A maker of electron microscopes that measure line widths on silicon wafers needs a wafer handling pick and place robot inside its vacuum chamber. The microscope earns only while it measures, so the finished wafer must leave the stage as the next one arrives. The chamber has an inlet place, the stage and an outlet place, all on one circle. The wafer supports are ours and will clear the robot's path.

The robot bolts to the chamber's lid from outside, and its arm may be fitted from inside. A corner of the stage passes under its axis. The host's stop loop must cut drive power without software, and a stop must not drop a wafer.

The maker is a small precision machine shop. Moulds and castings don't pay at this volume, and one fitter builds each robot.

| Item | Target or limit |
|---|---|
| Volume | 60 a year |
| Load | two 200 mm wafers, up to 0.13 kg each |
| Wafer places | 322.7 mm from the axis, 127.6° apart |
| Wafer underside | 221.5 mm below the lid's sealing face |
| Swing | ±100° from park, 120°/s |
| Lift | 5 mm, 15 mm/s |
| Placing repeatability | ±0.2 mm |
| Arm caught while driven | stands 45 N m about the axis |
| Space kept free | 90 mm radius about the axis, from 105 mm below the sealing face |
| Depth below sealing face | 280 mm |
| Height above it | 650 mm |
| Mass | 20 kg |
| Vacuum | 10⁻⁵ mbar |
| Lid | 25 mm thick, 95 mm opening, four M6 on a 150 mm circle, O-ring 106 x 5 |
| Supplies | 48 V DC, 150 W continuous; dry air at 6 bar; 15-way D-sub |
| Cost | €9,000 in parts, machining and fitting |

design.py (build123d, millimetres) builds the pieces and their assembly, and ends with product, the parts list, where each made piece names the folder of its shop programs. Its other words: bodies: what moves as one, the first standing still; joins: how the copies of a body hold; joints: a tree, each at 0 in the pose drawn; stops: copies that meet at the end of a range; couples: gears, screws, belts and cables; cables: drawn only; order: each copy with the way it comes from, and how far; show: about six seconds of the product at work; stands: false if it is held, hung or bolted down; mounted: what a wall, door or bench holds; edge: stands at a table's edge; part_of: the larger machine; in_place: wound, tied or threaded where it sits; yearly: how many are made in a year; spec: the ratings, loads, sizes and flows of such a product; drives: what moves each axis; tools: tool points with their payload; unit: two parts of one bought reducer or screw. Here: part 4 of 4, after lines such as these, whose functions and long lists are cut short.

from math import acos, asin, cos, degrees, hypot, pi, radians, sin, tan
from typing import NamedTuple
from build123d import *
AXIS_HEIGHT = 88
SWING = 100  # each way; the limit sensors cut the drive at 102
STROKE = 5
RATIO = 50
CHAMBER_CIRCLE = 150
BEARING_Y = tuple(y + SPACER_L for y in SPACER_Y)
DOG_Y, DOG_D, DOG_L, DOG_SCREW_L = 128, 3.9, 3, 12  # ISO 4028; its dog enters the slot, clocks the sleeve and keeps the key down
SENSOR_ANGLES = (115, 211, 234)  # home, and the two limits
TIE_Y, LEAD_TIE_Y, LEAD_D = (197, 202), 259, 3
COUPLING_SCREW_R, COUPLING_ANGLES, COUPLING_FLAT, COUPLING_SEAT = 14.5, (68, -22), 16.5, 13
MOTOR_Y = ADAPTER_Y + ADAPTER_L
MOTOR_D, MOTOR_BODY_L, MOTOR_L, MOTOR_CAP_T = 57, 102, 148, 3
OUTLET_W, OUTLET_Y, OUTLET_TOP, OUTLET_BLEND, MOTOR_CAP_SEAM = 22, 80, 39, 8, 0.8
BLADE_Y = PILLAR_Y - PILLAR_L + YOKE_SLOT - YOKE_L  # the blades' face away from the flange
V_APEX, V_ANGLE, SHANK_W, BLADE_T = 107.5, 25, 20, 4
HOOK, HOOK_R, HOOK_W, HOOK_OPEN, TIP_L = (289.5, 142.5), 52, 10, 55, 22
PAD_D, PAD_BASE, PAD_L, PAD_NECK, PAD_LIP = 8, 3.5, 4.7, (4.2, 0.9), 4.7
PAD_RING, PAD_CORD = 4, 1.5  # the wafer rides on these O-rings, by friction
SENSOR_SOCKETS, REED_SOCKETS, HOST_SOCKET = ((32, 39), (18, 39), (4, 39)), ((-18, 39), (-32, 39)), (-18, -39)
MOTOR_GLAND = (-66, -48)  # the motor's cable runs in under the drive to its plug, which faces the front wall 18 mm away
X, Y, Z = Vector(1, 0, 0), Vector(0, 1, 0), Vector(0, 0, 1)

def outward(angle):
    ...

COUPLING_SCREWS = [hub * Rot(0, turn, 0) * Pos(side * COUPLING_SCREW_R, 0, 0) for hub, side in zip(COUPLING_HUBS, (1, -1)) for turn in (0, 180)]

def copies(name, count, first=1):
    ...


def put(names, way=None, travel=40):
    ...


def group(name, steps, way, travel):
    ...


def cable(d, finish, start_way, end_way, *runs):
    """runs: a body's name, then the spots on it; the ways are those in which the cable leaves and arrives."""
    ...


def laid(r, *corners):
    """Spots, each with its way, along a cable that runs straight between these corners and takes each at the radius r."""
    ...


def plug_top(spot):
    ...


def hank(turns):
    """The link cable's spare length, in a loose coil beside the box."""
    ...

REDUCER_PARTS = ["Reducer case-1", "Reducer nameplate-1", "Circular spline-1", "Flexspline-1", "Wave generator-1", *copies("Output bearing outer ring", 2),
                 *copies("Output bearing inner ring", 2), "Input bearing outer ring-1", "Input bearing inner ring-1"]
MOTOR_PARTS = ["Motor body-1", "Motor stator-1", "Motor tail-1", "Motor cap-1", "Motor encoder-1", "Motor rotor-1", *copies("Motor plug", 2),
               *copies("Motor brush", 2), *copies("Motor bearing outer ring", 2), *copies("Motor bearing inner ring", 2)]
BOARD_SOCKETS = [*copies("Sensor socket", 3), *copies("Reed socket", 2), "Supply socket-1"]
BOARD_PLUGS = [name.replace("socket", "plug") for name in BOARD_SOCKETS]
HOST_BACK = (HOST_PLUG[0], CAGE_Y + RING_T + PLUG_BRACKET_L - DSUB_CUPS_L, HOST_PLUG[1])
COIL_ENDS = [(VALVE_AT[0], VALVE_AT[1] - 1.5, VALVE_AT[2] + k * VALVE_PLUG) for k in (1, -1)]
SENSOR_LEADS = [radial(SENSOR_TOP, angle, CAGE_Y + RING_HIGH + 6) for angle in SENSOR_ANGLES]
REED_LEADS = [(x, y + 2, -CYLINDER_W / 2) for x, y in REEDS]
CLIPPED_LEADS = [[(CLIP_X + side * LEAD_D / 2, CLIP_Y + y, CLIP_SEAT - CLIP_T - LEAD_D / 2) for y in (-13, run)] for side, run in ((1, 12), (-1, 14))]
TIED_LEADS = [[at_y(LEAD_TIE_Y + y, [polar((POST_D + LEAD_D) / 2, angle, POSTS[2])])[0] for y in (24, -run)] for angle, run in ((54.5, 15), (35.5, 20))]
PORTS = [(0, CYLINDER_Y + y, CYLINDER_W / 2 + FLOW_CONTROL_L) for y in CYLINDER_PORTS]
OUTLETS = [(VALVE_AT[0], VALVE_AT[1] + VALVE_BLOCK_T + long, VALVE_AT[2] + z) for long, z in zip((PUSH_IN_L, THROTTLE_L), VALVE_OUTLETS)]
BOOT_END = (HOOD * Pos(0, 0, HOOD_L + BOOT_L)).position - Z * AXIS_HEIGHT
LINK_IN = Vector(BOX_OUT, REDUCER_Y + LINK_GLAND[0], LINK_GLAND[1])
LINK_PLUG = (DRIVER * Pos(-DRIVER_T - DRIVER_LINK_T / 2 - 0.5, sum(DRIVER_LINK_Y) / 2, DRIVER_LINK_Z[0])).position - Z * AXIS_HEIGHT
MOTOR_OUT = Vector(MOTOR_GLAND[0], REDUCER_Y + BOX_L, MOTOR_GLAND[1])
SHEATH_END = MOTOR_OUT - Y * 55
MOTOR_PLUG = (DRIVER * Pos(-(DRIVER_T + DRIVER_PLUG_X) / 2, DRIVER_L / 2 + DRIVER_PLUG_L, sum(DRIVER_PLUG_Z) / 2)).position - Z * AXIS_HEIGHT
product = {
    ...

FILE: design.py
    # screws on the air side that turn, or that carry the drive, are set with thread locker, which is not listed
    "joins": [
        *[[ring, "Hollow shaft-1", "press"] for ring in copies("Bearing inner ring", 2)],
        ["Guide bush-1", "Hollow shaft-1", "press"], ["Stop pin-1", "Cylinder sleeve-1", "press"],
        # the keys are tapped into P9 keyways; the sleeve's shoulder shuts the keyed spline nut in
        ["Spline key-1", "Spline nut-1", "press"], ["Spline key-1", "Hollow shaft-1", "press"],
        ["Coupling key-1", "Drive cap-1", "press"], ["Coupling key-2", "Flexspline-1", "press"],
        ["Hub key-1", "Lift shaft-1", "press"],
        *[[part, pole, "magnet"] for fluid, pole in zip(copies("Seal fluid", 2), copies("Pole ring", 2)) for part in ("Ring magnet-1", fluid)],
        # the pins are m6, tapped into H7 holes with their vent flats toward the ends of the slots, and drawn at their nominal size
        *[[pin, "Cylinder sleeve-1", "press"] for pin in copies("Cap dowel", 2)],
        *[[pin, "Drop pillar-1", "press"] for pin in copies("Pillar dowel", 2)],
        *[[pin, "Holder yoke-1", "press"] for pin in copies("Blade dowel", 4)],
        # the O-rings are stretched into their grooves, not pressed
        ["Chamber O-ring-1", "Flange housing-1", "press"], *[[ring, pole, "press"] for ring, pole in zip(copies("Pole O-ring", 2), copies("Pole ring", 2))],
        *[[ring, pad, "press"] for ring, pad in zip(copies("Pad O-ring", 6), copies("Wafer pad", 6))],
        ["Coupling-1", "Drive cap-1", "clamp"], ["Coupling-1", "Flexspline-1", "clamp"], ["Hub cap-1", "Lift shaft-1", "clamp"],
        ["Cylinder sleeve-1", "Hollow shaft-1", "clamp"],
        ["Cable tie-1", "Post-1", "tie"], ["Cable tie-2", "Post-4", "tie"], ["Lead tie-1", "Post-3", "tie"],
        *[[standoff, "Board carrier-1", "press"] for standoff in copies("Standoff", 5)],
        *[[socket, "Distribution board-1", "solder"] for socket in BOARD_SOCKETS + ["Control socket-1"]],
        *[[plug, socket, "press"] for plug, socket in zip(BOARD_PLUGS, BOARD_SOCKETS)],  # they latch
        *[[part, "Box chassis-1", "press"] for part in copies("Chassis nut", 2) + copies("Driver stud", 4)],
        *[[part, "Box cover-1", "press"] for part in copies("Cover nut", 4)]],

    "joints": [
        {"name": "rotation", "type": "hinge", "on": "frame", "moves": "spindle", "at": [0, BEARING_Y[0], AXIS_HEIGHT], "axis": [0, 1, 0],
         "range": [-SWING, SWING]},
        {"name": "lift", "type": "slide", "on": "spindle", "moves": "arm", "at": [0, DOG_Y, AXIS_HEIGHT], "axis": [0, -1, 0], "range": [0, STROKE]},
        {"name": "motor", "type": "hinge", "on": "frame", "moves": "rotor", "at": [0, MOTOR_Y + MOTOR_BODY_L / 2, AXIS_HEIGHT], "axis": [0, 1, 0]}],
    "stops": [{"joint": "lift", "at": end, "between": ["Cylinder piston-1", "Cylinder barrel-1"]} for end in (0, STROKE)],
    "couples": [{"follows": "motor", "drive": "rotation", "ratio": -RATIO, "between": ["Wave generator-1", "Flexspline-1"], "unit": True}],
    "drives": [  # 0.4 N m (1.2 peak) x 50 x 0.75; 25 mm piston at 6 bar, rod side and full side
        {"joint": "rotation", "by": ["Motor stator-1", "Motor rotor-1"], "rated": 15, "peak": 45, "speed": 120, "brake": False},
        {"joint": "lift", "by": ["Cylinder barrel-1", "Cylinder piston-1"], "rated": 247, "peak": 295, "speed": 15, "brake": False}],
    "tools": [{"on": f"{name} blade-1", "at": [side * HOOK[0], BLADE_Y + BLADE_T + PAD_BASE + PAD_CORD, AXIS_HEIGHT + HOOK[1]], "payload_kg": 0.13}
              for name, side in (("Right", 1), ("Left", -1))],
    # Supply, all through the host plug (D-sub 15, 5 A a pin; the 48 V and its return have two pins each):
    #   48 V, 3 A (6 A peak) from the host -> loom -> fuse F1 (5 A, time-lag) -> precharge PTC R9, which K3 then bridges -> stop relays K1 and K2 -> link cable
    #   -> motion control unit -> motor cable (two armature leads, earth, encoder).
    #   On a shorted rail K3 is open: R9 passes 1.9 A for about a second, goes high and holds at 2 W.
    #   24 V, 0.4 A from the board's converter U1, behind fuse F2 -> the unit's logic, three slot sensors and two reed switches, each on its own lead and plug.
    #   Their signals go to the unit's inputs through the link cable. The limit sensors also switch Q1 and Q2, which lie in the stop loop: a dark, dead
    #   or unplugged one cuts the drive without the controller. The arm is wound back by the rear disc; homing needs the home sensor only.
    #   24 V, 40 mA through K1 and the loom -> the two valve coils, on the black leads; the host switches their returns.
    #   The host's stop loop feeds K1, K2 and the unit's enable input. A stop disables the unit, opens the 48 V at two contacts in series (6 A at 30 V each),
    #   brakes the motor through R8 (47 ohm) and cuts the valve's supply. The relays are force-guided, with two make and two break contacts each, and every job has
    #   a contact of its own. The host reads a break contact of each back; once they have dropped, it keeps its loop open until it is reset.
    #   Air, 6 bar, enters the valve's middle fitting; the outer two exhaust. The valve keeps its state and the air stays on, since a vented lift would drop
    #   its wafers. There is no holding brake and no fan.
    "cables": [
        # air to the cylinder's two ports; the tubes are free from end to end, and their bows, drawn as standing still, pay out with the swing
        cable(4, "clear", Y, -Z,
              ["frame", OUTLETS[0], (91, 129, 14), (117, 163, 9), (114, 187, 8), (84, 191, 11), (55, 191, 25)],
              ["spindle", (34, 188, 48), (14, 185.5, 60), PORTS[0]]),
        cable(4, "clear", Y, -Z,
              ["frame", OUTLETS[1], (90, 138, 5), (112, 173, 1), (111, 205, 7), (82, 222, 16), (54, 225, 28)],
              ["spindle", (34, 222, 48), (14, 215, 60), PORTS[1]]),
        # the valve's coils; the leads are cut to length, so that none hangs down to the lid
        cable(3, "black rubber", Z, Y,
              ["frame", *laid(11, COIL_ENDS[0], Vector(COIL_ENDS[0]) + Z * 13, (60, 80, 82.5), (60, 80, -74), (35, 80, -74), Vector(HOST_BACK) + X * 4)]),
        cable(3, "black rubber", -Z, Y,
              ["frame", *laid(11, COIL_ENDS[1], (83.5, 86.5, -74), (39, 86.5, -74), Vector(HOST_BACK) + X * 8)]),
        # the loom from the host plug to the board
        cable(6, "black rubber", -Y, X,
              ["frame", Vector(HOST_BACK) - X * 4, (10, 140, -77), (-25, 145, -79), (-70, 172, -78), (-100, 184, -82), (-118, 184, -69), (-112, 184, -50),
               plug_top(HOST_SOCKET)]),
        # home and the two limits
        cable(2.5, "black rubber", outward(SENSOR_ANGLES[0]), X,
              ["frame", SENSOR_LEADS[0], (-34, 139, 76), (-36, 127, 77), (-46, 117, 71), (-64, 115, 62), (-75, 114, 50), (-87, 115, 42), (-100, 121, 35),
               (-103, 130, 33), plug_top(SENSOR_SOCKETS[0])]),
        cable(2.5, "black rubber", outward(SENSOR_ANGLES[1]), X,
              ["frame", SENSOR_LEADS[1], (-65, 146, -45), (-70, 148, -58), (-86, 148, -61), (-104, 148, -48), (-109, 148, -22), (-108, 148, 8), (-103, 148, 26),
               plug_top(SENSOR_SOCKETS[1])]),
        cable(2.5, "black rubber", outward(SENSOR_ANGLES[2]), X,
              ["frame", SENSOR_LEADS[2], (-47, 147, -64), (-64, 155, -67), (-86, 160, -62), (-105, 162, -50), (-110, 162, -26), (-109, 162, 8), (-103, 162, 26),
               plug_top(SENSOR_SOCKETS[2])]),
        # lift down and up. From switch to clip the leads turn with the sleeve. From clip to tie 160 mm flex, of which the stops take 145, and which
        # can't hang down to the flag disc; these loops are drawn as half turning and half standing still
        cable(LEAD_D, "grey rubber", -Z, X,
              ["spindle", *laid(11.5, REED_LEADS[0], Vector(REED_LEADS[0]) - Z * 14, (12, 168, -35), (12, 168, -59), (2, 192, -59), *CLIPPED_LEADS[0], (22, 245, -46),
                                (22, 256, -45))],
              ["frame", *laid(13, (22, 264, -44), (21, 283, -40), *TIED_LEADS[0], (-86, 231, -22), (-112, 200, 0), Vector(plug_top(REED_SOCKETS[0])) - X * 18,
                              plug_top(REED_SOCKETS[0]))]),
        cable(LEAD_D, "grey rubber", -Z, X,
              ["spindle", *laid(11.5, REED_LEADS[1], Vector(REED_LEADS[1]) - Z * 14, (6, 169, -35), (6, 169, -59), (-3, 192, -59), *CLIPPED_LEADS[1], (19, 247, -51),
                                (19, 256, -50))],
              ["frame", *laid(13, (19, 264, -49), (18, 283, -46), *TIED_LEADS[1], (-80, 235, -16), (-112, 214, 2), Vector(plug_top(REED_SOCKETS[1])) - X * 18,
                              plug_top(REED_SOCKETS[1]))]),
        # the link from the board to the motion control unit
        cable(8, "grey rubber", -X, -Z,
              ["frame", BOOT_END, (-200, 150, -26), (-200, 220, -52), *hank(3), (-254, 364, 4), (-224, 360, 16), (-198, 344, 31), (-172, 333, 47),
               *laid(24.5, LINK_IN - X * 36, LINK_IN + X * 29, LINK_PLUG + Z * 22, LINK_PLUG)]),
        # the motor's cable; its sheath ends under the drive, and its cores, the armature's and the encoder's, turn up to the plug
        cable(6, "grey rubber", Y, Y,
              ["frame", *laid(22, SHEATH_END, MOTOR_OUT + Y * 43, (-46, 448, 26), (0, 466, 34), (0, MOTOR_Y + OUTLET_Y, 34))]),
        *[cable(3, "black rubber", -Y, Y,
                ["frame", *laid(12, SHEATH_END + X * x, Vector(MOTOR_GLAND[0] + x, MOTOR_PLUG.Y - 13, MOTOR_GLAND[1]), MOTOR_PLUG + Vector(x, -13, z),
                                MOTOR_PLUG + Vector(x, 0, z))]) for x, z in ((1.5, -3), (-1.5, 7))]],
    "order": [
        put("Flange housing-1"),
        put(["Bearing outer ring-2", "Bearing inner ring-2"], -Y, 100), put(["Outer spacer-2", "Inner spacer-1"], -Y, 85),
        put(["Bearing outer ring-1", "Bearing inner ring-1"], -Y, 70), put("Outer spacer-1", -Y, 55),
        *group("rear pole", [put("Pole ring-2"), put("Pole O-ring-2", -Y, 12)], -Y, 40), put("Ring magnet-1", -Y, 30),
        *group("front pole", [put("Pole ring-1"), put("Pole O-ring-1", -Y, 12)], -Y, 25),
        put("Seal retainer-1", -Y, 15), put(copies("Retainer screw", 4), -Y, 20), put("Hose barb-1", X, 15),
        {"put": copies("Seal fluid", 2), "in_place": "poured"},  # metered on to the teeth, where the field holds it as the shaft's plain land slides in
        *group("shaft", [put("Hollow shaft-1"), put("Guide bush-1", -Y, 25)], -Y, 165), put("Shaft nut-1", Y, 60),
        put(["Lift shaft-1", "Spline nut-1"], Y, 240), put("Spline key-1", -X, 10),
        *group("bellows", [put(["Bellows-1", "Bellows nose-1"]), put("Bellows O-ring-1", Y, 10), put("Nose O-ring-1", -Y, 10)], -Y, 85),
        put(copies("Bellows screw", 4), -Y, 30),
        *group("cage", [put("Front plate-1"), put(copies("Post", 4), Y, 10), put(copies("Post screw", 4), -Y, 30), put(copies("Tie mount", 2), Z, 10),
                        put(copies("Tie mount screw", 2), Z, 20)], Y, 80),
        put(copies("Housing screw", 6), Y, 25),
        put("Stop ring-1", Y, 195), put(copies("Long ring screw", 2) + copies("Short ring screw", 2), Y, 45),
        put(copies("Stop buffer", 2), Y, 20), put(copies("Buffer screw", 2), Y, 25), put(copies("Slot sensor", 3), Y, 35), put(copies("Sensor screw", 6), Y, 30),
        *group("sleeve", [put("Cylinder sleeve-1"), put("Stop pin-1", Y, 100), put("Flag disc-1", Y, 80), put(copies("Flag screw", 3), Y, 15),
                          put(copies("Cap dowel", 2), Y, 10)], Y, 180),
        # with the sleeve's clamp still open, a spanner holds the rod through the bed's open top, and the shafts are spun by their nose on to it, up to its nut
        *group("cylinder", [put(["Cylinder barrel-1", "Cylinder piston-1"]), put("Rod nut-1", -Y, 25), put(copies("Reed switch", 2), -Y, 45),
                            put(copies("Reed screw", 2), -Z, 8)], Y, 150),
        put("Dog screw-1", -X, 25), put("Clamp screw-1", -Z, 30), put("Lead clip-1", -Z, 10), put("Clip screw-1", -Z, 15),
        *group("host plug", [put("Plug bracket-1"), put("Host plug-1", Y, 15), put(copies("Screw lock", 2), Y, 15), put(copies("Jack nut", 2), -Y, 10),
                             put(copies("Jack screw", 2), Y, 10)], -Z, 50),
        put(copies("Plug bracket screw", 2), Y, 15),
        put("Drive cap-1", Y, 80), put(copies("Cap screw", 6), Y, 35), put(copies("Cylinder screw", 4), Y, 35), put(copies("Flow control", 2), Z, 15),
        put("Coupling key-1", -outward(COUPLING_ANGLES[0]), 10), put("Coupling-1", Y, 70),
        put("Rear plate-1", Y, 15), put(copies("Post washer", 4), Y, 5), put(copies("Post screw", 4, 5), Y, 30),
        *group("drive", [put(MOTOR_PARTS), put("Motor adapter-1", -Y, 40), put(copies("Motor screw", 4), -Y, 35), put(REDUCER_PARTS, -Y, 40),
                         put(copies("Adapter screw", 4), Y, 35), put("Input screw-1", -Z, 45), put("Coupling key-2", -outward(COUPLING_ANGLES[1]), 10)], Y, 55),
        *[put(name, place.z_axis.direction, 30) for name, place in zip(copies("Coupling screw", 4), COUPLING_SCREWS)],
        put(copies("Reducer washer", 4), Y, 10), put(copies("Reducer screw", 4), Y, 30),
        put("Rear disc-1", Y, 25), put("Disc screw-1", Z, 15),
        *group("box", [put("Box chassis-1"), put(copies("Chassis nut", 2), Y, 10), put(copies("Driver stud", 4), X, 15), put("Motion control unit-1", -X, 70),
                       put(copies("Driver nut", 4), -X, 15), put("Motor gland-1", Y, 15), put("Motor gland nut-1", -Y, 8)], Y, 20),
        put(copies("Chassis screw", 2), -Y, 20),
        *group("cover", [put("Box cover-1"), put(copies("Cover nut", 2), Y, 10), put(copies("Cover nut", 2, 3), -Y, 10), put("Link gland-1", -X, 15),
                         put("Link gland nut-1", X, 10)], -X, 65),
        put(copies("Cover screw", 2), -Y, 10), put(copies("Cover screw", 2, 3), Y, 10),
        *group("carrier", [put("Board carrier-1"), put(copies("Standoff", 5), X, 12)], -X, 20), put(copies("Carrier screw", 3), -X, 15),
        *group("board", [put("Distribution board-1"), put(BOARD_SOCKETS + ["Control socket-1"], -X, 10), put(copies("Screw lock", 2, 3), -X, 15),
                         put(copies("Jack nut", 2, 3), X, 8)], -X, 20),
        put(copies("Board screw", 5), -X, 15),
        put(BOARD_PLUGS, -X, 15), put(["Control hood-1", "Hood boot-1"], -X, 15), put(copies("Thumb screw", 2), -X, 20),
        *group("valve", [put(["Valve body-1", *copies("Valve coil", 2)]), put("Valve bracket-1", -X, 20), put(copies("Valve screw", 2), Y, 12),
                         put(copies("Push-in fitting", 3), -Y, 10), put("Push-in fitting-4", Y, 10), put("Throttle-1", Y, 10)], X, 25),
        put(copies("Valve bracket screw", 2), X, 20), {"put": [*copies("Cable tie", 2), "Lead tie-1"], "in_place": "tied"},
        put("Chamber O-ring-1", -Y, 10), put("Hub key-1", -Z, 10),
        *group("arm", [put("Radial bracket-1"), put("Hub-1", -Z, 10), put(copies("Bracket screw", 2), -Z, 35),
                       *group("pillar", [put("Drop pillar-1"), put(copies("Pillar dowel", 2), Y, 10)], -Y, 20), put(copies("Pillar screw", 2), Y, 30),
                       *group("yoke", [put("Holder yoke-1"), put(copies("Blade dowel", 4), -Y, 12)], -Y, 10), put(copies("Yoke screw", 2), -Y, 50),
                       *[step for name, k, first in (("Right", 1, 1), ("Left", 2, 4)) for step in
                         group(name.lower() + " blade", [put(name + " blade-1"), put([f"Tip shim-{k}", f"Middle shim-{k}"], Y, 5),
                                                         put(copies("Wafer pad", 3, first), Y, 10),
                                                         put(copies("Pad screw", 3, first), -Y, 12), put(copies("Pad O-ring", 3, first), Y, 5)], -Y, 15)],
                       put("V holder-1", -Y, 10), put(copies("Holder screw", 2), -Y, 35), put(["Right clamp bar-1", "Left clamp bar-1"], -Y, 10),
                       put(copies("Bar screw", 4), -Y, 25)], -Y, 65),
        put("Hub cap-1", -Z, 15), put(copies("Hub screw", 4), -Z, 25), put("Key screw-1", -Z, 25), put("End collar-1", -Y, 25), put("End washer-1", -Y, 25),
        put("End nut-1", -Y, 25)],
    "show": [  # drop under the wafer, swing in, raise it, carry it across, set it down, park
        {"move": {"lift": STROKE}, "seconds": 0.5}, {"move": {"rotation": -65}, "seconds": 1.2}, {"move": {"lift": 0}, "seconds": 0.5},
        {"move": {"rotation": 65}, "seconds": 2}, {"move": {"lift": STROKE}, "seconds": 0.5}, {"move": {"rotation": 0}, "seconds": 1.2},
        {"move": {"lift": 0}, "seconds": 0.5}],
    "spec": {"grams": 15000, "volts": 48, "watts": 150, "mates": [["Flange housing-1", f"PCD {CHAMBER_CIRCLE}"]],
             "loads": [{"joint": "rotation", "newton_metres": 45}, {"in": "Cylinder barrel-1", "bar": 6}],
             "flows": [{"of": "air", "bar": 6, "bore": 1.5, "in": [0, y, AXIS_HEIGHT + z - 1], "out": [0, y, AXIS_HEIGHT + 7]} for _, y, z in PORTS]}}
